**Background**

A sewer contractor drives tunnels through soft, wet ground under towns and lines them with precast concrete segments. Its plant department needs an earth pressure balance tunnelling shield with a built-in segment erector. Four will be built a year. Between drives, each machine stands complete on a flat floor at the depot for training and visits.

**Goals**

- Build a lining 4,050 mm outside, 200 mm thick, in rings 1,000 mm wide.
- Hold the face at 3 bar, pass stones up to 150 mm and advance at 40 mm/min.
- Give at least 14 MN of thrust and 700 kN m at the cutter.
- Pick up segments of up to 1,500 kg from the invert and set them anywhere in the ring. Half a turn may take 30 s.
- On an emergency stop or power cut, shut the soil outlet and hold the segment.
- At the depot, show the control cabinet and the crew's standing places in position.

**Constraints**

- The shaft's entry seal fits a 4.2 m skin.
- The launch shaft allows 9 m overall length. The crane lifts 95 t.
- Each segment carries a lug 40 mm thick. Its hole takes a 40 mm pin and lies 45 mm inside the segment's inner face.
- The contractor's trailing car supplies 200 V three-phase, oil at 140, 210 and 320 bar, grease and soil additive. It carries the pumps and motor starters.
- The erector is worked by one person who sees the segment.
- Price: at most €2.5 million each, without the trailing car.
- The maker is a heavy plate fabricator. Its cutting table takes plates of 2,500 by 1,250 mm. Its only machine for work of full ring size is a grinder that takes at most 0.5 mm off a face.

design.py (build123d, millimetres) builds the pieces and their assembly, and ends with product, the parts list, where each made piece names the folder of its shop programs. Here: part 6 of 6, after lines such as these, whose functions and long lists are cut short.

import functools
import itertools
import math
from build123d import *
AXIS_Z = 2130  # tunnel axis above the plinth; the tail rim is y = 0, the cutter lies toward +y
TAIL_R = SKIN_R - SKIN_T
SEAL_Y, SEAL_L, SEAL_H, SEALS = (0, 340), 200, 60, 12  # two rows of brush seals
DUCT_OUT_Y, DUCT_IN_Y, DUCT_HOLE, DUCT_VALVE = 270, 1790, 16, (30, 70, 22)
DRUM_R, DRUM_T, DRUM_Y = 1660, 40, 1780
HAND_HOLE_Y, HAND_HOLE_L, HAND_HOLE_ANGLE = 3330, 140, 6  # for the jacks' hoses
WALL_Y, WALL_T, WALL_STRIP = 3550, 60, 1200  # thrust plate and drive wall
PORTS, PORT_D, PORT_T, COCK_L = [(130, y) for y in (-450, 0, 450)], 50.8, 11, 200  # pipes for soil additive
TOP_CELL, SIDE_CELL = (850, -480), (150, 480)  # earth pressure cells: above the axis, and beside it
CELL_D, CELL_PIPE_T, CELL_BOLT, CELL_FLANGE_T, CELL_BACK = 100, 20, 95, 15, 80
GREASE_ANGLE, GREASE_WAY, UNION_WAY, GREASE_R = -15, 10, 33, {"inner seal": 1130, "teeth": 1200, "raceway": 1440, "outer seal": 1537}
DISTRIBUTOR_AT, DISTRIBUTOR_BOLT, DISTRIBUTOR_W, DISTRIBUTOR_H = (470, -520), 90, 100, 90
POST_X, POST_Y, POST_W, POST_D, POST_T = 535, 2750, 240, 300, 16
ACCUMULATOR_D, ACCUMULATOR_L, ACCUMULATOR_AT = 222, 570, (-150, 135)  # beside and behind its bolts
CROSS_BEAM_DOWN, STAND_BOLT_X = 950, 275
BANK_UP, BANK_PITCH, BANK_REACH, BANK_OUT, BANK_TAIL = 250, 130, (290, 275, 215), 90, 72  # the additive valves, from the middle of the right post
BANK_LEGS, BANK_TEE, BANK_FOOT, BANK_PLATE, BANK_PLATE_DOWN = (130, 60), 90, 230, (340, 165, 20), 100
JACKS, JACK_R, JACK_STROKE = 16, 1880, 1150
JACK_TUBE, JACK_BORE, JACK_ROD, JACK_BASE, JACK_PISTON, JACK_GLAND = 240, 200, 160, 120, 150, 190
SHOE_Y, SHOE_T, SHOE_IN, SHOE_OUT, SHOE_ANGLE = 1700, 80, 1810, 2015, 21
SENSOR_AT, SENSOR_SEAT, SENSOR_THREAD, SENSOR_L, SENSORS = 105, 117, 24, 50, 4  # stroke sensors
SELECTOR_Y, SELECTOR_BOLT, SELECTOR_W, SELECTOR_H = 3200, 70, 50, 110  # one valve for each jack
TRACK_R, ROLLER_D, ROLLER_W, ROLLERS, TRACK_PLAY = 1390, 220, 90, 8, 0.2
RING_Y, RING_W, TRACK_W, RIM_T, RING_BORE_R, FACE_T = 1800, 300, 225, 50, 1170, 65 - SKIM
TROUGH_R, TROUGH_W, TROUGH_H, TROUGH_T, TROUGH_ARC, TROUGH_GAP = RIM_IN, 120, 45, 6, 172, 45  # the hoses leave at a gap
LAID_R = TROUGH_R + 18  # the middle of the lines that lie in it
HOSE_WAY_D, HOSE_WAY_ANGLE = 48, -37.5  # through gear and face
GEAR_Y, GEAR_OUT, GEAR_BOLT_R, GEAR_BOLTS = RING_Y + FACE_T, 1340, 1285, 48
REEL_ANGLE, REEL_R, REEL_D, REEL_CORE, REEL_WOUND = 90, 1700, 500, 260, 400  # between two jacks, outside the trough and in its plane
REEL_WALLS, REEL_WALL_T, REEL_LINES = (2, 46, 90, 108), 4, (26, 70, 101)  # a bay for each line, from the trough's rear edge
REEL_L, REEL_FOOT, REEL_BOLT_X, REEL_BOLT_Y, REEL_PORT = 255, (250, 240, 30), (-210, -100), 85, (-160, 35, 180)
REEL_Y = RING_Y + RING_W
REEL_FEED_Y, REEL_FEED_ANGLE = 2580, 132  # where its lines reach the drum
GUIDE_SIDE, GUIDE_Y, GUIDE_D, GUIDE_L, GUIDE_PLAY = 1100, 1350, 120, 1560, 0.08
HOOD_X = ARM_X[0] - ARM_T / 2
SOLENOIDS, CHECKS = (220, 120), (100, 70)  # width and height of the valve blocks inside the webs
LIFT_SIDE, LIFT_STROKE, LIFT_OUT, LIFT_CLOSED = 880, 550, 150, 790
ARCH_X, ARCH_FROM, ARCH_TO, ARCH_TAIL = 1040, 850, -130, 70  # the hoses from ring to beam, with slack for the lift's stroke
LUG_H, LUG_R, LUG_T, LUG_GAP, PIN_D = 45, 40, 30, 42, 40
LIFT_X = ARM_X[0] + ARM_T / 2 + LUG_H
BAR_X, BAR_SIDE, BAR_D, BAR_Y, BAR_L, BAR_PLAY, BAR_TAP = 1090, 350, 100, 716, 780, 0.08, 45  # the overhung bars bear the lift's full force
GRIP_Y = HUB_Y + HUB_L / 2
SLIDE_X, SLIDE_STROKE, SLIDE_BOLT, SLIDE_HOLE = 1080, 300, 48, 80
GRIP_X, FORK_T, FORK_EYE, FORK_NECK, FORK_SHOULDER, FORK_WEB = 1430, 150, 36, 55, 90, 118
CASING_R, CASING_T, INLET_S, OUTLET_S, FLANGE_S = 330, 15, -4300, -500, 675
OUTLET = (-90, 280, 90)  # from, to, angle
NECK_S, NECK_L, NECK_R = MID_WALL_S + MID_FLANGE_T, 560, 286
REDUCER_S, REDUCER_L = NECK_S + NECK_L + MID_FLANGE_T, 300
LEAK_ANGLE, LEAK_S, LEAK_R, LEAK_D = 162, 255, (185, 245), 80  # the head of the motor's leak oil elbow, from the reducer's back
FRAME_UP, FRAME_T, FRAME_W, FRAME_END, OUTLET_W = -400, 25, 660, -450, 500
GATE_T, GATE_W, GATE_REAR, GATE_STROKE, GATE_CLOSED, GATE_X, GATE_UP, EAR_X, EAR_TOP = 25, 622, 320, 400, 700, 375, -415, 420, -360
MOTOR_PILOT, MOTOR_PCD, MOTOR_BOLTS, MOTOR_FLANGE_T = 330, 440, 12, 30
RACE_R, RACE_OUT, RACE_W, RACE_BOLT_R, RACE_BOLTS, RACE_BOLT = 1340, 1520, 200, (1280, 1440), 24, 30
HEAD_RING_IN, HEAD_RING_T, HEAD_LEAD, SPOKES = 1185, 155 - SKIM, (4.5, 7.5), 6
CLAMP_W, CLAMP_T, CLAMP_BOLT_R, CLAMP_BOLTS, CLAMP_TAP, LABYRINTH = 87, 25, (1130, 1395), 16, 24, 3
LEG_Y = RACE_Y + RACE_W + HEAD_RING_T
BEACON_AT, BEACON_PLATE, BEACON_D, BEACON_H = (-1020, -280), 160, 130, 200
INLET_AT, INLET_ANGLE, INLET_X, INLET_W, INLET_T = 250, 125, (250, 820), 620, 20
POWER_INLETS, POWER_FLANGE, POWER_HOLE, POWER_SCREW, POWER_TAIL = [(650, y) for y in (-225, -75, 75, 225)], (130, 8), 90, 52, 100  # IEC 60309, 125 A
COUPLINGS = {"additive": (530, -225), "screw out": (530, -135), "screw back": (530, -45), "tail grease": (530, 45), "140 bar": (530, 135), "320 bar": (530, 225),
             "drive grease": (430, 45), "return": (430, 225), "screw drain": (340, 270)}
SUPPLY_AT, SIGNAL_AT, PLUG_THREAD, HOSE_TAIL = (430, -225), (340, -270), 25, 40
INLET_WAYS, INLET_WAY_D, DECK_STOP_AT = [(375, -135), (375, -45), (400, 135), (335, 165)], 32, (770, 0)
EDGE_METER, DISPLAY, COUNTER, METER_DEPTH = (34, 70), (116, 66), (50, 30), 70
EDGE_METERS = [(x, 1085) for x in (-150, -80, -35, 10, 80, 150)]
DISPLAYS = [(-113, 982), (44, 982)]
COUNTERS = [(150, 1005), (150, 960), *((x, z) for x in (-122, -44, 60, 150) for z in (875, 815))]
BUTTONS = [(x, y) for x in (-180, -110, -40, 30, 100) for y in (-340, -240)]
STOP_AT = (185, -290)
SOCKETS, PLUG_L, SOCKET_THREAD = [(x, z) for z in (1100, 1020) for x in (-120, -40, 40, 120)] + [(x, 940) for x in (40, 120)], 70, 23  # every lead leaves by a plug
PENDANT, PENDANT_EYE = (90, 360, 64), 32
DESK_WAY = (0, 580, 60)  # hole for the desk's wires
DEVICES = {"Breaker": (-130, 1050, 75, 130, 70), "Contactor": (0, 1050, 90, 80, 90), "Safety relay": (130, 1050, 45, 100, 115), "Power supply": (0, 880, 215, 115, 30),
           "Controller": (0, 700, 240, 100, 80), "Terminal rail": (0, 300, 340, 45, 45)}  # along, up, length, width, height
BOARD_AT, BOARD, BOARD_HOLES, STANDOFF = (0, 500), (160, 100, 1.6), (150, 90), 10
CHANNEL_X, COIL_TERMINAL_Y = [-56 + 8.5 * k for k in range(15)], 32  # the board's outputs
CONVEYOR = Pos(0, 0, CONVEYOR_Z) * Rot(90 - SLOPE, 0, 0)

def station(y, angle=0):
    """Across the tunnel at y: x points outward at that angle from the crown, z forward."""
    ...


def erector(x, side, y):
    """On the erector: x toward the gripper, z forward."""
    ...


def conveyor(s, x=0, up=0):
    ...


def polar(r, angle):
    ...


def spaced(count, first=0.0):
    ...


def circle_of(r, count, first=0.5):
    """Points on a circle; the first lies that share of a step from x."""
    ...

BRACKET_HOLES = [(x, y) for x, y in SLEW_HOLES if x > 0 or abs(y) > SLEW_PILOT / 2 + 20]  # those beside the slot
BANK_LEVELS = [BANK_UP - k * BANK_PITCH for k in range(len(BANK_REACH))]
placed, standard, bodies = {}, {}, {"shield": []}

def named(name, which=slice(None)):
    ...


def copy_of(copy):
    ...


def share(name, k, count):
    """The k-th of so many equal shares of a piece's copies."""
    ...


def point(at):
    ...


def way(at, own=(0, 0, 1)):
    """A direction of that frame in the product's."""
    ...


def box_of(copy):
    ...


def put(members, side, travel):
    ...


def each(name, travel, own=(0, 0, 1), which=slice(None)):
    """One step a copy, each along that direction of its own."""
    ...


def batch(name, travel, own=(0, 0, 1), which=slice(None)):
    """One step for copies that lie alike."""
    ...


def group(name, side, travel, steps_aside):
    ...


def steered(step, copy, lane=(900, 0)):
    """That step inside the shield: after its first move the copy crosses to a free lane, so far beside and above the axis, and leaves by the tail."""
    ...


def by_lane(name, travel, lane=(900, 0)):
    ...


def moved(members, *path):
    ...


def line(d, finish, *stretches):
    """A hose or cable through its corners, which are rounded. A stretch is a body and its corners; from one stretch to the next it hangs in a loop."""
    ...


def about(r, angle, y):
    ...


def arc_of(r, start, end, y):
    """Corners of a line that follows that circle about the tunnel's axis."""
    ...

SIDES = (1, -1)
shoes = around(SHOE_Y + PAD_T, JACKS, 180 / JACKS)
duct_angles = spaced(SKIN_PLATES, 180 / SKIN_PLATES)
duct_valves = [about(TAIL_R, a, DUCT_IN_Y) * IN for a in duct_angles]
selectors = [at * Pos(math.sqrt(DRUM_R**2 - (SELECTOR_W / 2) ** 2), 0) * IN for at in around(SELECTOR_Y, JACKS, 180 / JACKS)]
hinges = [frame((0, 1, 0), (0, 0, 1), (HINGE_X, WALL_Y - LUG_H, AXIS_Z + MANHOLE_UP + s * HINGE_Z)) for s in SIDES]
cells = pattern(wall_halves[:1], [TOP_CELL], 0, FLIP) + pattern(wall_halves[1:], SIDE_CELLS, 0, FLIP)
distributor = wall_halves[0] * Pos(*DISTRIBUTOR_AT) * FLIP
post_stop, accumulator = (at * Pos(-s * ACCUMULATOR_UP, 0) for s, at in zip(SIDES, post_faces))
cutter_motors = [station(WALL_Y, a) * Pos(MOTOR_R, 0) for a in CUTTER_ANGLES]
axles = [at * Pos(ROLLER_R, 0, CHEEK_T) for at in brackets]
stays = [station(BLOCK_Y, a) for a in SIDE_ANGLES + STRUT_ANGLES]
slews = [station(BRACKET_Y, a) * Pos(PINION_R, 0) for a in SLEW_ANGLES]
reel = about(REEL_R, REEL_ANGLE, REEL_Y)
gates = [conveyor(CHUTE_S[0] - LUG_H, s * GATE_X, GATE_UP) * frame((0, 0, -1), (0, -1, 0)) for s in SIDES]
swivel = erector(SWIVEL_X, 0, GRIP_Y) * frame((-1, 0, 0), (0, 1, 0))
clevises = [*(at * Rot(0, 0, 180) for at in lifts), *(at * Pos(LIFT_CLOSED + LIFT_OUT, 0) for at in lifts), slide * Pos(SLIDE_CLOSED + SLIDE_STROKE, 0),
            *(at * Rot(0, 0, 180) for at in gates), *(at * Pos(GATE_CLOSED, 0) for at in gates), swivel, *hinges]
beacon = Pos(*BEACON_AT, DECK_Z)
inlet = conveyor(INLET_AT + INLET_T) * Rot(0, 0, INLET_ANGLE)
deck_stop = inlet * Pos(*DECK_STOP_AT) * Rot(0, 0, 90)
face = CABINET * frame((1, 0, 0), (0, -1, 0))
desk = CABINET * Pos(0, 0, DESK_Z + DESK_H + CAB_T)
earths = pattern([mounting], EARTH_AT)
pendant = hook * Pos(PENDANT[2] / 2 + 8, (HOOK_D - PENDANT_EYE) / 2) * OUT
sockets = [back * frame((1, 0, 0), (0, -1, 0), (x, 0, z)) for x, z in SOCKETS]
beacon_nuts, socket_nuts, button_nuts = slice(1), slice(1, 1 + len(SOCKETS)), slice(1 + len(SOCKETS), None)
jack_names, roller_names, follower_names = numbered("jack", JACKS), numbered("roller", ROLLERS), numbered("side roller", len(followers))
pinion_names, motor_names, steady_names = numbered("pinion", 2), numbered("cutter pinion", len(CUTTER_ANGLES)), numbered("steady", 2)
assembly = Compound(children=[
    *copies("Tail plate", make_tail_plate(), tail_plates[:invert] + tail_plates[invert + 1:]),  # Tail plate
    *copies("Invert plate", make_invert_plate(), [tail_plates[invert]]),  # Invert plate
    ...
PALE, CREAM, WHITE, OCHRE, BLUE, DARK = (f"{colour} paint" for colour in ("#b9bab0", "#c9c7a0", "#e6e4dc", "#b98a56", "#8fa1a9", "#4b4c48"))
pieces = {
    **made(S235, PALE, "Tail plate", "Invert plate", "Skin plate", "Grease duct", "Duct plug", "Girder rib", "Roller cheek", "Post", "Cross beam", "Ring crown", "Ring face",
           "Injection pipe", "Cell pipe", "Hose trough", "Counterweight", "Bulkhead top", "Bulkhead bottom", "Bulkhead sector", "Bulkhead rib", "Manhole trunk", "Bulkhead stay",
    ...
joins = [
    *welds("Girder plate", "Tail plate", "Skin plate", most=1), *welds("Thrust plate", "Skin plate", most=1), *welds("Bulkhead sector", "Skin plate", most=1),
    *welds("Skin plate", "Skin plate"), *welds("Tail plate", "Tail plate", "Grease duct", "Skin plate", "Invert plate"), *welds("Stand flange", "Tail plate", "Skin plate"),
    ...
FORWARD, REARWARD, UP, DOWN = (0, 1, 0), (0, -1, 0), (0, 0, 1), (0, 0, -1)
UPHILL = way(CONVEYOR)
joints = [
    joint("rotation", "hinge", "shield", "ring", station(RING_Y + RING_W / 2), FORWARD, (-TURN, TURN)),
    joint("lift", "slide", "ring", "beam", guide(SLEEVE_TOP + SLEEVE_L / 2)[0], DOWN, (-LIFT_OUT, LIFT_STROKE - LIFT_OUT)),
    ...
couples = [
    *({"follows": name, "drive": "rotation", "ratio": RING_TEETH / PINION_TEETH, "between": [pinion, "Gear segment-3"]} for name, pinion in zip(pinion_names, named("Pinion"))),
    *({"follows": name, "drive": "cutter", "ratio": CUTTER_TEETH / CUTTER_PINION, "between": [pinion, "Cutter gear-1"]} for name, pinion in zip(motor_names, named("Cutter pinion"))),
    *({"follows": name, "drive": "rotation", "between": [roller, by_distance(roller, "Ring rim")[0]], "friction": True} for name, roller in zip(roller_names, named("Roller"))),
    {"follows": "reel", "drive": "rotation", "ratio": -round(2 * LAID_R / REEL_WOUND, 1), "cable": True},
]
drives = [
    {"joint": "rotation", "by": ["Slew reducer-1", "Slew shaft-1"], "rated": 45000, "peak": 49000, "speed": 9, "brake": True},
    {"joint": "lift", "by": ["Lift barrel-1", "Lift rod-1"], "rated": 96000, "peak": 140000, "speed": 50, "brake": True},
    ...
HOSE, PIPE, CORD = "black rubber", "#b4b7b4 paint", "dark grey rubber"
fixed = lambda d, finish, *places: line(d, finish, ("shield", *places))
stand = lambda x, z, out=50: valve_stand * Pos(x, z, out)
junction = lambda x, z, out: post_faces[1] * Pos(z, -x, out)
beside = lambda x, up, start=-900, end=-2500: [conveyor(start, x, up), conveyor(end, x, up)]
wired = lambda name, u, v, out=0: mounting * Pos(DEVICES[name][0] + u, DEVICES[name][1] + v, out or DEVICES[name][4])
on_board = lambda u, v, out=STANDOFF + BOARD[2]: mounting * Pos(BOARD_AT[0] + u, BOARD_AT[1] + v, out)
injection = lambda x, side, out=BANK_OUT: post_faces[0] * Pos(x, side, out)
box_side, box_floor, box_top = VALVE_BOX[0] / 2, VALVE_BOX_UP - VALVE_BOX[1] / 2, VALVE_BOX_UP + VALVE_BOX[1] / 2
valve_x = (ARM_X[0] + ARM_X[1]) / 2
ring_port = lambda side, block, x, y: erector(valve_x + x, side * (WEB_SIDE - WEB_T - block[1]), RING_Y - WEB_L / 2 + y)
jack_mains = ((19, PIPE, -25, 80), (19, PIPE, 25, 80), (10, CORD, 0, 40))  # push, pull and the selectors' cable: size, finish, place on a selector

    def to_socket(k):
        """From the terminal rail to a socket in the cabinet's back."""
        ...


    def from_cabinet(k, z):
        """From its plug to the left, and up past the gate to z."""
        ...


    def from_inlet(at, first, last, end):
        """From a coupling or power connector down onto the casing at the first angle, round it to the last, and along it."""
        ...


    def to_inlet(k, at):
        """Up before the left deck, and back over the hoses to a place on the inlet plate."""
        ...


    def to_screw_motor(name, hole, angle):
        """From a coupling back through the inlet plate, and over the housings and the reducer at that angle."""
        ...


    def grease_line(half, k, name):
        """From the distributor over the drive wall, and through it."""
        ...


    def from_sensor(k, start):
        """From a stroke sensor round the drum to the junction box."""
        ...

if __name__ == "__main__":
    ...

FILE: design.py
    def to_reel(k, d, finish):
        """From the valve stand to the drum, and up it."""
        z, r, angle, along = 95 - 30 * k, 1465 + 25 * (k == 1), REEL_FEED_ANGLE + k, REEL_PORT[2] + 20 * (1 - k)
        port = Pos(REEL_PORT[0] - 30 + 30 * k, REEL_PORT[1], along)
        return fixed(d, finish, stand(box_side, z, 60), stand(340, z, 60), stand(640, z + 110, 190), about(r, angle, REEL_FEED_Y), about(r, angle, REEL_Y + along),
                     reel * port * Pos(0, 450), reel * port)

    def jumper(start, end, height):
        return fixed(5, CORD, start(0), start(height), end(height), end(0))

    def riser(side, block, x, y, inward):
        """From a port of the ring's valves inward, and up past the cylinder's arm."""
        port = ring_port(side, block, x, y)
        return [port, *(erector(down, side * inward, port.position.Y) for down in (valve_x + x, HOOD_X - 130))]

    def over_reel(k, d, finish):
        """From the reel along the tangent that it shares with the trough, round the trough, and through gear and face to the ring's valves."""
        y, hole, lands = REEL_Y + REEL_LINES[k], polar(12, 120 * k), math.degrees(math.acos((LAID_R + REEL_WOUND / 2) / REEL_R))
        wound = lambda r, turn: reel * Pos(*polar(-r, lands + turn), REEL_LINES[k])
        way_at = lambda at_y: station(at_y, 90 + HOSE_WAY_ANGLE) * Pos(GEAR_BOLT_R + hole[0], hole[1])
        return line(d, finish, ("reel", wound((REEL_CORE + d) / 2, 125), wound(REEL_WOUND / 2 - 28, 90)),
                    ("shield", wound(REEL_WOUND / 2, 55), wound(REEL_WOUND / 2 + 12, 20), about(LAID_R, REEL_ANGLE + lands, y)),
                    ("ring", *arc_of(LAID_R, REEL_ANGLE + lands + 5, 360 + TROUGH_GAP, y), way_at(y), way_at(RING_Y + 70), way_at(RING_Y - 75 - 22 * k),
                     *riser(-1, SOLENOIDS, 53 * k - 79, 40, 865 - 22 * k)[::-1]))

    def round_face(k, end):
        """From the ring's valves along its face."""
        return [*riser(-1, SOLENOIDS, 53 * (k % 2) - 79, 13 - 26 * (k // 2), 915 - 20 * (k % 2)), *arc_of(1325 + 20 * (k % 3), 61 - k, end, RING_Y - 12 - 18 * (k // 3))]

    def to_arch(k, angle, y):
        """Along the ring's face to that angle, and off it to where a hose arches inward, clear of segment and tail, and over to the beam."""
        return [*round_face(k, angle), erector(ARCH_X, ARCH_FROM, y), erector(ARCH_X - ARCH_TAIL, ARCH_FROM, y)]

    def to_lift(side, block, k):
        start, port = ring_port(side, block, 26 + 53 * k, -35), LIFT_X + LUG_H + (40, 70 + LIFT_STROKE)[k]
        return line(16, HOSE, ("ring", start, erector(valve_x + 26 + 53 * k, side * LIFT_SIDE, start.position.Y), *(erector(port, side * LIFT_SIDE, GUIDE_Y + y) for y in (150, 62.5))))

    cables = [
        *(fixed(28, HOSE, *from_inlet(COUPLINGS[name], first, last, -2500), (-turn, 2690, 1560), stand(-turn, z, 60), stand(-box_side, z, 60))
          for name, first, last, turn, z in (("return", 147, 195, 330, 95), ("320 bar", 141.5, 189.5, 370, 65), ("140 bar", 136, 184, 410, -90))),
        fixed(19, HOSE, accumulator * Pos(-ACCUMULATOR_L / 2, *ACCUMULATOR_AT), accumulator * Pos(-500, *ACCUMULATOR_AT), (-450, 2615, 1750), stand(-450, 30, 135), stand(-320, 30, 75), stand(-box_side, 30, 75)),
        fixed(28, HOSE, *from_inlet(COUPLINGS["additive"], 110, 90, -2550), *(injection(BANK_UP + up, side, BANK_OUT / 2) for up, side in ((300, POST_X), (300, BANK_LEGS[0]), (20, BANK_LEGS[0])))),
        *(fixed(28, HOSE, injection(x, -BANK_TAIL), injection(x, -240), (POST_X + 240, y, AXIS_Z + x), (side, y, AXIS_Z + up), (side, WALL_Y - COCK_L, AXIS_Z + up))
          for (up, side), x, y in zip(PORTS, BANK_LEVELS[::-1], (3240, 3200, 3160))),
        fixed(25, HOSE, *from_inlet(COUPLINGS["tail grease"], 127, 161, -2200), (-700, 2330, AXIS_Z), about(DRUM_R - 45, 270, 2330), about(DRUM_R - 45, 270, DRUM_Y - 100),
              about(SHOE_IN - 40, 270, DRUM_Y - 100), about(JACK_R, 270, DUCT_IN_Y), about(TAIL_R - DUCT_VALVE[2] - 2, 270, DUCT_IN_Y)),
        *(fixed(16, PIPE, here * Pos(0, DUCT_VALVE[1] / 2, 15), *arc_of(TAIL_R - 16, a + 5, a + 55, DUCT_IN_Y), there * Pos(0, -DUCT_VALVE[1] / 2, 15))
          for a, here, there in zip(duct_angles, duct_valves, duct_valves[1:] + duct_valves)),
        fixed(13, HOSE, *from_inlet(COUPLINGS["drive grease"], 131, 165, -2400), (-360, 2950, AXIS_Z + 200), (-370, 3120, AXIS_Z + 300), distributor * Pos(0, 0, 220), distributor * Pos(0, 0, DISTRIBUTOR_H)),
        *(grease_line(half, k, name) for half in range(2) for k, name in enumerate(GREASE_R)),
        *(fixed(25, CREAM, *to_screw_motor(name, hole, angle), *(conveyor(REDUCER_S + REDUCER_L + s, port, up) for s, up in ((190, 228), (350, 222), (350, 145))))
          for name, hole, angle, port in zip(("screw out", "screw back"), INLET_WAYS, (106, 118), (30, -20))),
        fixed(16, CREAM, *to_screw_motor("screw drain", INLET_WAYS[3], 151),
              *(conveyor(REDUCER_S + REDUCER_L + LEAK_S - s, *polar(sum(LEAK_R) / 2, LEAK_ANGLE)) for s in (110, LEAK_D / 2))),
        *(fixed(19, HOSE, stand(s * x, box_floor), stand(s * x, -drop), (s * slew_x, 2728, AXIS_Z - CROSS_BEAM_DOWN - drop), (s * slew_x, 2728, slew_z), (s * slew_x, 2635, slew_z))
          for s in SIDES for x, drop, slew_x, slew_z in ((170, 230, 445, 1205), (140, 260, 488, 1227))),
        *(fixed(d, finish, stand(60 + 1.5 * x, box_floor), stand(60 + 1.5 * x, -380), selectors[7] * Pos(x, 0, 320), selectors[7] * Pos(x, 0, SELECTOR_H)) for d, finish, x, _ in jack_mains),
        *(fixed(d, finish, here * Pos(x, SELECTOR_W / 2, z), there * Pos(x, -SELECTOR_W / 2, z)) for here, there in zip(selectors, selectors[1:]) for d, finish, x, z in jack_mains),
        *(fixed(13, HOSE, at * Pos(SELECTOR_BOLT - 25, 0, z), at * Pos(y - SELECTOR_Y, 0, z), at * Pos(y - SELECTOR_Y, 0, DRUM_R - JACK_R + JACK_TUBE / 2))
          for at in selectors for y, z in ((HAND_HOLE_Y + 75, 85), (HAND_HOLE_Y + 35, 50))),
        *(fixed(13, CREAM, at * Pos(port, s * 46), at * Pos(port, s * (90 + 18 * k)), at * Pos(GATE_CLOSED - 80, s * (90 + 18 * k)), conveyor(-620, s * (GATE_X + 90 + 18 * k), -210),
                *beside(s * (330 - 8 * k), -120 - 20 * k, -1150, -2550), stand(s * 320, box_top + 200, 130 + 25 * k), *(stand(s * (box_side - 25), box_top + up, 80 + 25 * k) for up in (70, 0)))
          for s, at in zip(SIDES, gates) for k, port in enumerate((LUG_H + 70 + GATE_STROKE, LUG_H + 40))),
        *(route(k, d, finish) for route in (to_reel, over_reel) for k, (d, finish) in enumerate(((19, HOSE), (19, HOSE), (12, CORD)))),
        *(line(16, PIPE, ("ring", *round_face(k, 299 + k), *riser(1, CHECKS, 53 * k - 79, 13, 915 - 20 * k)[::-1])) for k in range(2)),
        *(to_lift(side, block, k) for side, block in zip(SIDES, (CHECKS, SOLENOIDS)) for k in range(2)),
        *(line(16, PIPE, ("ring", *to_arch(k, 214, y)),
               ("beam", erector(SLIDE_X - ARCH_TAIL, ARCH_TO, y), erector(SLIDE_X, ARCH_TO, y), erector(SLIDE_X, -37.5, y))) for k, y in ((2, 1665), (3, 1625))),
        *(line(16, PIPE, ("ring", *to_arch(k, 200 + 2 * k, y)),
               ("beam", erector(1055 - 25 * k - ARCH_TAIL, ARCH_TO, y), erector(1055 - 25 * k, ARCH_TO, y), erector(1055 - 25 * k, s * 200, 1400), erector(1055 - 25 * k, s * 250, 1180), erector(1055 - 25 * k, s * 470, 1180)),
               ("carriage", erector(1275, s * 480, GRIP_Y), erector(1275, s * (BAR_SIDE + 38), GRIP_Y))) for k, s, y in ((4, -1, 1500), (5, 1, 1535))),
        *(fixed(30, CORD, *from_inlet(at, first, last, -2250), *rise, cutter_motors[k] * Pos(-195, 0, -1150), cutter_motors[k] * Pos(-195, 0, -870))
          for at, (k, first, last, *rise) in zip(POWER_INLETS, ((1, 92, 6), (0, 100, 80, (60, 2380, AXIS_Z + 520)), (3, 116, 150), (2, 121.5, 155.5)))),
        *(to_socket(k) for k in range(len(SOCKETS))),
        *(fixed(12, CORD, *to_inlet(k, at), inlet * Pos(*at, -INLET_T)) for k, at in ((0, SUPPLY_AT), (4, SIGNAL_AT))),
        fixed(8, CORD, *to_inlet(6, (INLET_WAYS[2][0] + 6, INLET_WAYS[2][1])), inlet * Pos(*INLET_WAYS[2]) * Pos(6, 0, 150),
              deck_stop * Pos(50, 0, 150), deck_stop * Pos(50, 0, 60)),
        fixed(8, CORD, *to_inlet(7, (INLET_WAYS[2][0] - 6, INLET_WAYS[2][1])), inlet * Pos(*INLET_WAYS[2]) * Pos(-6, 0, NECK_S - INLET_AT),
              *(conveyor(REDUCER_S + s, *polar(r, 140)) for s, r in ((50, 320), (REDUCER_L + 22, 290), (REDUCER_L + 22, 145)))),
        fixed(12, CORD, *from_cabinet(5, 0)[:2], sockets[5] * Pos(0, -650, 140), sockets[5] * Pos(360, -650, 140), pendant * Pos(0, -640), pendant * Pos(0, -PENDANT_EYE - PENDANT[1])),
        fixed(12, CORD, *from_cabinet(1, 2350), *beside(-385, -10, -900, -2600), stand(-370, 150, 130), stand(-box_side, 150, 130)),
        *(fixed(12, CORD, *from_cabinet(k, z), *beside(-415, up, -1600, -2600), stand(-400, 150, out), stand(-box_side, 150, out)) for k, z, up, out in ((8, 2350, -10, 180), (9, 2380, 10, 155))),
        fixed(8, CORD, post_stop * Pos(0, 40, 30), post_stop * Pos(0, 170, 30), stand(POST_X - 170, 150, 30), stand(box_side, 150, 30)),
        fixed(12, CORD, *from_cabinet(2, 2380), *beside(-385, 10, -900, -2300), junction(60, -50, 260), junction(60, -50, 120)),
        fixed(8, CORD, *from_cabinet(3, 2340), (BEACON_AT[0], 400, 2340), beacon * Pos(0, 0, -100), beacon * Pos(0, 0, -20)),
        fixed(6, CORD, cells[0] * Pos(0, 0, CELL_BACK), cells[0] * Pos(0, 0, 300), junction(-170, 900, -400), junction(-170, 900, 60), junction(-75, 800, 60), junction(-75, 75, 60)),
        *(fixed(6, CORD, at * Pos(0, 0, CELL_BACK), at * Pos(0, 0, 170), at * Pos(z - SIDE_CELL[0], 0, 170), (-720, WALL_Y - 170, AXIS_Z - z), junction(-185, -z, 60), junction(-110, -z, 60))
          for at, z in zip(cells[1:], (30, 55))),
        *(from_sensor(k, start) for k, start in enumerate(spaced(SENSORS, 180 / JACKS))),
        fixed(8, CORD, junction(-60, -75, 90), junction(-60, -1060, 90), slews[1] * Pos(76, -25, 400), slews[1] * Pos(76, -25, 300)),
        jumper(lambda out: wired("Terminal rail", -160, 0, out), lambda out: wired("Breaker", -20, -50, out), 150),
        jumper(lambda out: wired("Breaker", 20, -50, out), lambda out: wired("Power supply", -90, 40, out), 130),
        *(fixed(3, "#9bc53d plastic", lug * Pos(15, 0, 2.45), lug * Pos(45, 0, 2.45), lug * Pos(45, 0, 90), wired(name, u, v, 90), wired(name, u, v))
          for lug, (name, u, v) in zip(earths, (("Terminal rail", -140, 0), ("Power supply", -95, -40)))),
        jumper(lambda out: wired("Contactor", 15, 25, out), lambda out: wired("Controller", 60, 40, out), 150),
        jumper(lambda out: wired("Power supply", 60, 40, out), lambda out: wired("Contactor", 15, -30, out), 130),
        jumper(lambda out: wired("Power supply", 90, -40, out), lambda out: wired("Controller", 100, 40, out), 130),
        jumper(lambda out: wired("Contactor", -15, -30, out), lambda out: on_board(-55, -30, out or STANDOFF + BOARD[2]), 160),
        jumper(lambda out: wired("Controller", 20, -40, out), lambda out: on_board(20, -30, out or STANDOFF + BOARD[2]), 130),
        jumper(lambda out: wired("Controller", 110, -40, out), lambda out: wired("Terminal rail", 70, 0, out), 130),
        jumper(lambda out: wired("Power supply", 100, 40, out), lambda out: wired("Safety relay", -10, -35, out), 150),
        jumper(lambda out: wired("Safety relay", -10, 35, out), lambda out: wired("Contactor", 35, 25, out), 150),
        jumper(lambda out: wired("Safety relay", 12, -35, out), lambda out: wired("Terminal rail", -100, 0, out), 170),
        *(fixed(2, CORD, on_board(u, COIL_TERMINAL_Y), on_board(u, COIL_TERMINAL_Y, 90), wired("Terminal rail", u, 0, 90), wired("Terminal rail", u, 0))
          for x in CHANNEL_X for u in (x - 1.5, x + 2)),
        *(fixed(2, CORD, wired(name, u + s * 1.5, 0), wired(name, u + s * 1.5, 0, 150), *(face * Pos(hole[0] + s * 1.2, hole[1], out) for out in (-100, 60)),
                *(desk * Pos(at[0] + s * 5, at[1], -below) for below in (95, depth))) for s in SIDES
          for name, u, at, depth, hole in [*(("Controller", -110 + 6 * k, at, 52, (5 * k - 22, DESK_WAY[1] - 6)) for k, at in enumerate(BUTTONS)), ("Safety relay", 0, STOP_AT, 47, (0, DESK_WAY[1] + 10))]),
        *(fixed(3, CORD, wired("Controller", -110 + 6 * k, 35), wired("Controller", -110 + 6 * k, 35, 130), face * Pos(*at, -150), face * Pos(*at, -METER_DEPTH))
          for k, at in enumerate(EDGE_METERS + DISPLAYS + COUNTERS)),
    ]

    # ---- Order of assembly
    ACROSS, OUTWARD, BACK = (0, 1, 0), (1, 0, 0), (0, 0, -1)  # in a piece's own frame
    jack_groups = [step for k in range(JACKS) for step in group(jack_names[k], REARWARD, 3700, [
        put([named(name)[k] for name in ("Jack barrel", "Jack rod", "Jack head")], UP, 300), *(put([named(name)[k]], REARWARD, 100) for name in ("Shoe", "Shoe pad")),
        moved(share("Shoe bolt", k, JACKS), (0, 80, 0), way(shoes[k], (600, 0, 0)))])]

    def slew_group(k):
        aside, step = group(f"slew drive {k + 1}", way(slews[k], (-1, 0, 0)), 320, [
            put([named(name)[k] for name in ("Slew reducer", "Slew motor", "Slew shaft")], UP, 400), *(put([named(name)[k]], REARWARD, 150) for name in ("Pinion", "End washer", "Lock washer", "End bolt"))])
        return [aside, steered(step, named("Slew motor")[k], (400, -500))]

    def past_ring(members, k, *first):
        """From in front of a side stay inward, and out through the ring's bore."""
        here = box_of(named("Follower block")[k]).center()
        inward = way(stays[k], (-510, 0, 0)) if here.Z > AXIS_Z else (math.copysign(200, here.X) - here.X, 0, AXIS_Z - here.Z)
        return moved(members, *first, inward, (0, -WALL_Y, 0))

    def follower_group(k):
        mine = lambda name: share(name, k, len(stays))
        aside, step = group(f"follower block {k + 1}", FORWARD, 200, [
            put(mine("Follower block"), UP, 200), *(put(list(pair), way(stays[k], (-1, 0, 0)), 80) for pair in zip(mine("Follower stud"), mine("Follower roller"))),
            put(mine("Stud nut"), way(stays[k], OUTWARD), 200)])
        return [aside, past_ring(step["put"], k, way(stays[k], (35, 0, 0)), (0, 345, 0)), past_ring(mine("Block bolt"), k, (0, 460, 0))]

    def guide_group(k):
        """The sleeve is welded into its arms before the housings close round it, and bored afterwards."""
        (middle, lower), (upper_box, lower_box) = (named(name)[k::2] for name in ("Sleeve arm", "Guide housing"))
        return group(f"guide {k + 1}", REARWARD, 100, [
            put([middle], UP, 50), put([named("Guide sleeve")[k]], UP, 450), put([lower_box], DOWN, 400), put([lower], DOWN, 100), put([upper_box], UP, 400),
            put([named("Cylinder arm")[k]], UP, 50), put([named("Valve web")[k], named("Arm web")[k]], (-SIDES[k], 0, 0), 100), *lugs(k, k + 1)])

    def hood_group(k):
        return group(f"hood {k + 1}", UP, 300, [put([named(name)[k]], UP, 50) for name in ("Hood flange", "Rod hood", "Hood cap")])

    def roller_group(k):
        mine = lambda name: share(name, k, ROLLERS)
        rear, front = map(list, zip(mine("Roller bearing inner"), mine("Roller bearing outer")))
        aside, step = group(roller_names[k], REARWARD, 270, [
            put(mine("Roller"), UP, 100), put(rear, REARWARD, 100), put(mine("Roller pin"), FORWARD, 150), put(front, FORWARD, 100),
            put(mine("Roller cheek")[1:], FORWARD, 50), put(mine("Cheek spacer"), REARWARD, 130), put(mine("Roller cheek")[:1], REARWARD, 50),
            each("Pin lock", 90)[k]])
        return [aside, steered(step, mine("Roller")[0], (500, -500)) if axles[k].position.Z < AXIS_Z else {**step, "travel": 2000}]

    def pinned(*numbers):
        return [step for k in numbers for step in (*each("Clevis pin", 130, which=slice(k, k + 1)), *each("Circlip", 20, BACK, slice(k, k + 1)))]

    def shaft_pinned(k):
        first = len(clevises) + 2 * k
        return [*each("Drive pin", 450, which=slice(k, k + 1)), *each("Circlip", 300, BACK, slice(first, first + 2))]

    def lugs(start, end):
        return each("Cylinder lug", 20, (-1, 0, 0), slice(2 * start, 2 * end))

    carriage = [
        put(["Carriage sole-1"], UP, 50), put(["Rear yoke-1", "Front yoke-1"], UP, 200), *lugs(4, 5), *batch("Slide hub", 260, BACK),
        *batch("Slide bush", 80, BACK, slice(2)), *batch("Slide bush", 80, which=slice(2, 4)),
        *lugs(9, 10), *group("gripper", DOWN, 160, [put(["Grip fork-1"], UP, 50), put(["Swivel ring-1", "Swivel ball-1"], way(swivel), 60), *each("Grip pin", 150), *each("Keeper", 70)]),
        *pinned(9), *batch("Grease nipple", 20, which=slice(2, 4)),
        *(put(list(pair), DOWN, 100) for pair in zip(named("Steady barrel"), named("Steady rod"), named("Steady pad"))), *batch("Sole bolt", 60)]
    beam = [
        put(["Beam plate-1"], UP, 100), put(["Inner strip-1", "Outer strip-1"], FORWARD, 200), put(["Beam plate-2"], FORWARD, 50), put(named("Beam cap"), UP, 50),
        put(named("Rod socket"), UP, 200), *lugs(2, 4), put(named("Bar boss"), FORWARD, 270), put(["Slide barrel-1", "Slide rod-1"], REARWARD, 450), *batch("Slide bolt", 50),
        put(named("Slide bar"), REARWARD, 280), *batch("Bar bolt", 150), *batch("Bar nut", 40),
        *group("carriage", REARWARD, 300, carriage), *pinned(4), *(put(named(name)[2:], REARWARD, 70) for name in ("End washer", "Lock washer", "End bolt"))]
    erector_steps = [
        put(["Ring crown-1"], UP, 100), *each("Ring face", 100, BACK), *each("Ring rim", 1400, OUTWARD), *each("Thrust flange", 500, OUTWARD), *batch("Hose trough", 50),
        *guide_group(0), *guide_group(1),
        *each("Gear segment", 400), *batch("Gear bolt", 400), *batch("Gear dowel", 400), *each("Counterweight", 100, BACK), *batch("Weight bolt", 230),
        *each("Guide bush", 160), *each("Wiper", 50), *batch("Grease nipple", 60, which=slice(2)), *each("Solenoid valves", 150), *each("Check valves", 150), *each("Valve bolt", 500),
        *group("beam", DOWN, 900, beam), put(named("Guide rod"), UP, 1300), *batch("Rod bolt", 210), *batch("Rod nut", 50), *hood_group(0), *hood_group(1), *batch("Hood bolt", 450),
        *(put(list(pair), (s, 0, 0), 300) for s, *pair in zip(SIDES, named("Lift barrel"), named("Lift rod"))), *pinned(0, 1, 2, 3)]
    casing = [
        put(["Front casing-1"], UP, 700), put(["Outlet casing-1"], UPHILL, 100), put(["Casing flange-1"], UPHILL, 100), *batch("Wear strip", 3900, BACK),
        *each("Inlet plate", 100, OUTWARD), *each("Casing stub", 50), put(named("Long strap") + named("Short strap"), way(CONVEYOR, (0, -1, 0)), 100),
        *(put([copy], way(CONVEYOR, (0, -1, 0)), 300) for copy in ("Chute back-1", *named("Chute end"), *named("Chute side"))),
        *group("gate frame", way(CONVEYOR, (0, -1, 0)), 300, [
            put(["Gate frame-1"], UP, 50), *each("Groove roof", 50, BACK), *each("Groove fence", 50), *batch("Gate spacer", 50, (0, -1, 0)), *batch("Gate guide", 50, (0, -1, 0))]),
        *lugs(5, 7), *each("Gate seal", 200),
        *group("gate", way(CONVEYOR, BACK), 1100, [put(["Gate-1"], UP, 100), *each("Gate crosshead", 100, BACK), put(["Crosshead flange-1"], way(CONVEYOR, BACK), 100), *lugs(7, 9)]),
        *(put(list(pair), (s, 0, 0), 200) for s, *pair in zip(SIDES, named("Gate barrel"), named("Gate rod"))), *pinned(5, 6, 7, 8)]
    screw = [put(["Screw shaft-1"], UP, 200), *each("Seal sleeve", 800), *each("Ribbon spoke", 200, OUTWARD), *each("Ribbon", 1400, BACK)]
    head = [
        *each("Head ring", 200), *batch("Head leg", 100), *each("Head spoke", 100), *each("Head hub", 350), *each("Head rim", 100, OUTWARD),
        *batch("Mixing bar", 200), *batch("Scoop", 200), put(["Fishtail-1"], FORWARD, 100), *batch("Cutter bit", 100)]

    def deck(k):
        side, mine = (SIDES[k], 0, 0), lambda name: share(name, k, 2)
        extras = [put(["Beacon plate-1"], REARWARD, 50), *each("Beacon", 50), *each("Panel nut", 40, which=beacon_nuts)] if k else []
        aside, step = group(f"deck {k + 1}", side, 170, [
            put(mine("Deck plate"), UP, 50), *(put(mine(name), DOWN, 100) for name in ("Deck stringer", "Deck bearer")),
            put(mine("Front hanger") + mine("Rail hoop"), UP, 100), put(mine("Rear hanger") + mine("Rail post"), REARWARD, 100), put(mine("Ladder stile"), side, 200),
            put(mine("Ladder rung"), side, 100), put(mine("Ladder knee"), DOWN, 100), *(put(mine(name), side, 100) for name in ("Step arm", "Step plate", "Step brace")),
            put(mine("Pipe plug"), DOWN, 30), *extras])
        return [aside, moved(step["put"], Vector(side) * 170, (0, -900, 0))]

    cabinet = [
        *each("Base side", 100, OUTWARD), *each("Base end", 100, OUTWARD), put(["Cabinet foot-1"], DOWN, 50), put(["Foot sole-1"], DOWN, 50), put(["Cabinet lid-1"], UP, 50),
        put(["Front shell-1", "Rear shell-1"], UP, 50), *(moved(named("Nut plate", which), inward, (0, 0, 1250)) for which, inward in (
            (slice(6), (-20, 0, 0)), (slice(6, 12), (20, 0, 0)), (slice(16, 20), (0, 20, 0)))),
        put(["Chassis-1"], UP, 1250), put(["Cabinet lid-2"], UP, 50), put(["Desk shell-1"], REARWARD, 50), put(["Desk floor-1"], DOWN, 50),
        *batch("Nut plate", 130, which=slice(12, 16)), put(["Desk top-1"], REARWARD, 50), *each("Pendant hook", 50, OUTWARD),
        # welding and painting end here; the rest goes in through the side and the desk's hatch
        *(put(list(pair), FORWARD, 40) for pair in zip(named("Cabinet socket"), named("Cable plug"))), moved(named("Panel nut", socket_nuts), (0, -600, 0), (500, 0, 0)),
        *(step for name in (*DEVICES, "Device screw", "Earth lug", "Earth screw", "Standoff", "Valve board", "Board screw") for step in batch(name, 450)),
        *batch("Push button", 70), *batch("Emergency stop", 70), *batch("Panel nut", 140, which=button_nuts), *each("Desk hatch", 50), *batch("Panel screw", 20, which=slice(12, 16)),
        *(step for name in ("Edgewise meter", "Display", "Counter") for step in batch(name, 90)),
        *group("door", REARWARD, 50, [put(["Window pane-1"], UP, 50), put(["Window gasket-1"], FORWARD, 30), put(["Instrument door-1"], FORWARD, 30)]), *batch("Door screw", 30),
        *each("Side panel", 50), *batch("Panel screw", 20, which=slice(6)), *batch("Panel screw", 20, which=slice(6, 12)), moved(["Pendant-1"], (0, 0, 19), (-150, 0, 0))]
    # Race seat, motor seats, bolt holes and the inner seal's seat are machined in one setting when the body is welded.
    body = [
        put(["Wall top-1"], UP, 100), put(["Wall bottom-1"], DOWN, 100), *each("Wall side", 100, ACROSS), *each("Thrust plate", 100, OUTWARD), put(named("Wall gusset"), REARWARD, 100), *lugs(10, 12),
        *(step for name in ("Drum plate", "Upper reel plate", "Lower reel plate", "Girder plate") for step in each(name, 100, OUTWARD)), put(named("Girder rib"), REARWARD, 300),
        *each("Race seat", 100), put(["Manhole trunk-1", *named("Bulkhead stay"), *named("Bulkhead rib")], FORWARD, 100),
        put(["Bulkhead top-1"], FORWARD, 100), put(["Bulkhead bottom-1"], FORWARD, 100), *each("Bulkhead sector", 100), *each("Inner carrier", 100), *batch("Injection pipe", 450), *batch("Cell pipe", 450),
        put(named("Post"), REARWARD, 1300), put(["Cross beam-1"], REARWARD, 1300), *each("Saddle plate", 1500), put([*named("Bracket gusset"), "Reel bracket-1"], REARWARD, 850),
        *(put(named(name), REARWARD, 550) for name in ("Drive bracket", "Side bracket", "Side strut", "Strut brace", "Roller seat")),
        *(step for name in ("Skin plate", "Tail plate", "Invert plate", "Grease duct") for step in each(name, 100, OUTWARD)[::-1]), *batch("Duct plug", 30, BACK), *each("Grease valve", 30)]
    side_frame = [
        put(named("Frame post") + named("Frame leg"), UP, 100), put(named("Frame tie")[::2], DOWN, 100), put(named("Frame tie")[1::2], UP, 100),
        put(named("Frame slope"), UP, 100), put(["Frame rail-1"], UP, 100), *batch("Frame board", 100)]
    past_drives, out_of_tail, between_posts = [(0, -160, 0), (0, 0, 600)], (0, -WALL_Y, 0), (200, 300)
    hinged_lid = [{"group": "lid", "steps": [put(["Manhole lid-1"], UP, 50), put([*named("Hinge arm"), "Lid handle-1"], REARWARD, 50)]},
                  {**moved(["@lid"], (-120, -120, 0), out_of_tail), "turn": {"at": point(hinges[0]), "axis": list(UP), "angle": 60}},
                  moved(named("Clevis pin", slice(10, 12)), (0, 0, 130), (-245, -245, 0), out_of_tail), *each("Circlip", 20, BACK, slice(10, 12))]
    unit_nipple = lambda k: moved([named("Grease nipple")[4 + k]], (20, 0, 0), Vector(UPHILL) * 1200)
    carrier = [*each("Outer carrier", 100), *each("Plain carrier", 100), *each("Carrier shoulder", 100, BACK), *each("Outer lip seal", 100), *each("Outer clamp", 100), *batch("Clamp bolt", 100, which=slice(CLAMP_BOLTS, None))]
    between_spokes = lambda at, k: about(RACE_BOLT_R[0], (k * SPOKES // RACE_BOLTS + 0.5) * 360 / SPOKES, LEG_Y).position - at.location.position
    beside_box = lambda at, x, y: Vector(way(at, (0, math.copysign(40, y) if x < 20 - MOTOR_PCD / 2 else 0, -10)))
    round_motor = [moved([copy], (0, -90, 0), beside_box(at, x, y), out_of_tail)
                   for copy, (at, (x, y)) in zip(named("Motor bolt"), itertools.product(cutter_motors, circle_of(MOTOR_PCD / 2, MOTOR_BOLTS)))]
    round_drive = [moved([copy], (0, -70, 0), way(at, (0, math.copysign(160, y) - y, 0)), way(at, (-400 - x, 0, 0)), out_of_tail)
                   for copy, (at, (x, y)) in zip(named("Slew bolt"), itertools.product(slews, BRACKET_HOLES))]
    order = [
        *(put(named(name), UP, 400) for name in ("Stand sole", "Stand web", "Stand post", "Stand flange")), *group("body", UP, 500, body),
        *jack_groups, *batch("Jack bolt", 2100), *by_lane("Stroke sensor", 850), *by_lane("Selector valve", 150), *by_lane("Selector bolt", 150),
        put(["Cutter race-1", "Cutter gear-1"], FORWARD, 1400), *by_lane("Race bolt", 440), *by_lane("Drain plug", 400, between_posts),
        *by_lane("Earth pressure gauge", 400, between_posts), *by_lane("Grease distributor", 150, between_posts), *by_lane("Wall bolt", 200, between_posts),
        *(put(list(pair), REARWARD, 3700) for pair in zip(named("Cutter motor"), named("Cutter pinion"))), *round_motor,
        *each("Lid gasket", WALL_Y), *hinged_lid, *batch("Lid bolt", WALL_Y), *by_lane("Injection cock", 250, between_posts),
        *(moved(named(name), *past_drives, out_of_tail) for name in ("Injection valves", "Junction box", "Valve stand")), moved(["Stop station-1"], *past_drives[:1], (0, 0, 300), out_of_tail),
        *each("Gate accumulator", WALL_Y), *by_lane("Post bolt", 300, (200, 0)),
        moved(["Hose reel-1", "Reel drum-1"], (-900, 0, 0), out_of_tail), *by_lane("Reel bolt", 80, (300, 0)),
        *group("erector", REARWARD, 2300, erector_steps),
        *(step for k in range(len(stays)) for step in follower_group(k)),
        *(step for k in range(ROLLERS) for step in roller_group(k)), *each("Cheek bolt", 220),
        *slew_group(0), *slew_group(1), *round_drive,
        *each("Inner lip seal", 1100), *each("Inner clamp", 1100), *batch("Clamp bolt", 1100, which=slice(CLAMP_BOLTS)),
        *group("casing", UPHILL, 4900, casing), *group("screw", UPHILL, 5300, screw), put(["Casing gasket-1"], UPHILL, 1200),
        *group("bearing housing", UPHILL, 1200, [put(["End wall-1"], UP, 50), *each("Bearing housing", 50), *each("Housing flange", 50), *each("Bearing rib", 100, OUTWARD), *each("Shaft seal", 450)]), *each("Casing bolt", 90),
        put(["Bearing unit-1", "Bearing insert-1"], UPHILL, 1150), *batch("Unit bolt", 1150, which=slice(4)), unit_nipple(0), *each("Thrust collar", 700), *shaft_pinned(0),
        *group("coupling housing", UPHILL, 750, [
            put(["Middle wall-1"], UP, 50), *each("Coupling housing", 50), *each("Housing band", 300), *each("Reducer flange", 50),
            *(step for name in ("Band ear", "Long neck rib", "Short neck rib") for step in each(name, 200, OUTWARD))]),
        *each("Housing bolt", 80), put(["Bearing unit-2", "Bearing insert-2"], UPHILL, 700), *batch("Unit bolt", 700, which=slice(4, 8)),
        unit_nipple(1), *each("Gear coupling", 600), *shaft_pinned(1), put(["Screw drive-1", "Reducer output-1"], UPHILL, 600), *batch("Reducer bolt", 900),
        *(step for name in ("Bearing cover", "Bearing side cover", "Coupling cover", "Coupling side cover") for step in each(name, 150, OUTWARD)), *each("Cover bolt", 40),
        *(step for name in ("Power connector", "Connector screw", "Quick coupling", "Supply connector", "Signal connector") for step in batch(name, 200)),
        *each("Stop station", 200, which=slice(1, 2)), *batch("Inlet bolt", 200),
        *each("Carrier gasket", 1100), *group("seal carrier", FORWARD, 1100, carrier), *batch("Carrier bolt", 1100),
        put(["Inner O-ring-1", "Outer O-ring-1", *named("Head dowel")], FORWARD, 1200), *group("head", FORWARD, 1200, head),
        *(moved([copy], (0, 235, 0), between_spokes(copy_of(copy), k), (0, 1500, 0)) for name in ("Head washer", "Head bolt") for k, copy in enumerate(named(name))),
        *batch("Tail seal", 600, BACK, slice(SEALS, None)), *batch("Tail seal", 600, BACK, slice(SEALS)),
        *deck(0), *deck(1), *group("cabinet", UP, 100, cabinet),
        *(moved([copy], way(copy_of(copy).location, (0, 0, 100)), (0, (-900, 300)[k % 2], 0), (600, 0, 600), out_of_tail) for k, copy in enumerate(named("Foot bolt"))),
        *group("side frame", (1, 0, 0), 500, side_frame),
    ]

    product = {
        "name": "Tunnel shield of 4.2 m with ring-type segment erector",
        "yearly": 4,
        "pieces": pieces,
        "bodies": bodies,
        "joins": joins,
        "joints": joints,
        "couples": couples,
        "drives": drives,
        "tools": [{"on": "Grip fork-1", "at": point(erector(GRIP_X, 0, GRIP_Y)), "payload_kg": 1500}],
        "cables": cables,
        "order": order,
        "show": [
            {"move": {**dict.fromkeys(jack_names, 500), "cutter": 60, "screw": -360, "gate": GATE_STROKE}, "seconds": 1.4},  # bore; the screw draws the soil uphill
            {"move": {**dict.fromkeys(jack_names, 0), "gate": 0, "lift": 385, "slide": SLIDE_STROKE}, "seconds": 1},  # make room, reach for the segment
            {"move": {**dict.fromkeys(steady_names, 26), "lift": -LIFT_OUT}, "seconds": 0.7},  # steady and raise it
            {"move": {"rotation": 150}, "seconds": 1.3},
            {"move": {"lift": 350}, "seconds": 0.6},
            {"move": {"slide": 220}, "seconds": 0.4},  # draw it back against the last ring
            {"move": {**dict.fromkeys(steady_names, 0), "lift": 0, "slide": 0, "rotation": 0}, "seconds": 1.2},
        ],
        # The cabinet stands in the tail for display. For work its four bolts and ten plugs come out; it rides on the trailing car on extension leads, and the lining takes its place.
        "stands": False,  # the stands and the side frame are anchored to the plinth, whose anchor bolts are left out
        "mounted": [*named("Stand sole"), *named("Frame tie")[::2]],
        "spec": {"grams": 80000000, "volts": 200,
                 "flows": [{"of": "soil", "bar": 3, "in": point(conveyor(INLET_S + CASING_R)), "out": point(conveyor((OUTLET[0] + OUTLET[1]) / 2, 0, FRAME_UP - FRAME_T - GATE_T - 20)),
                            "open": {"gate": GATE_STROKE}, "shut": {"gate": 0}, "bore": 150}]},
    }
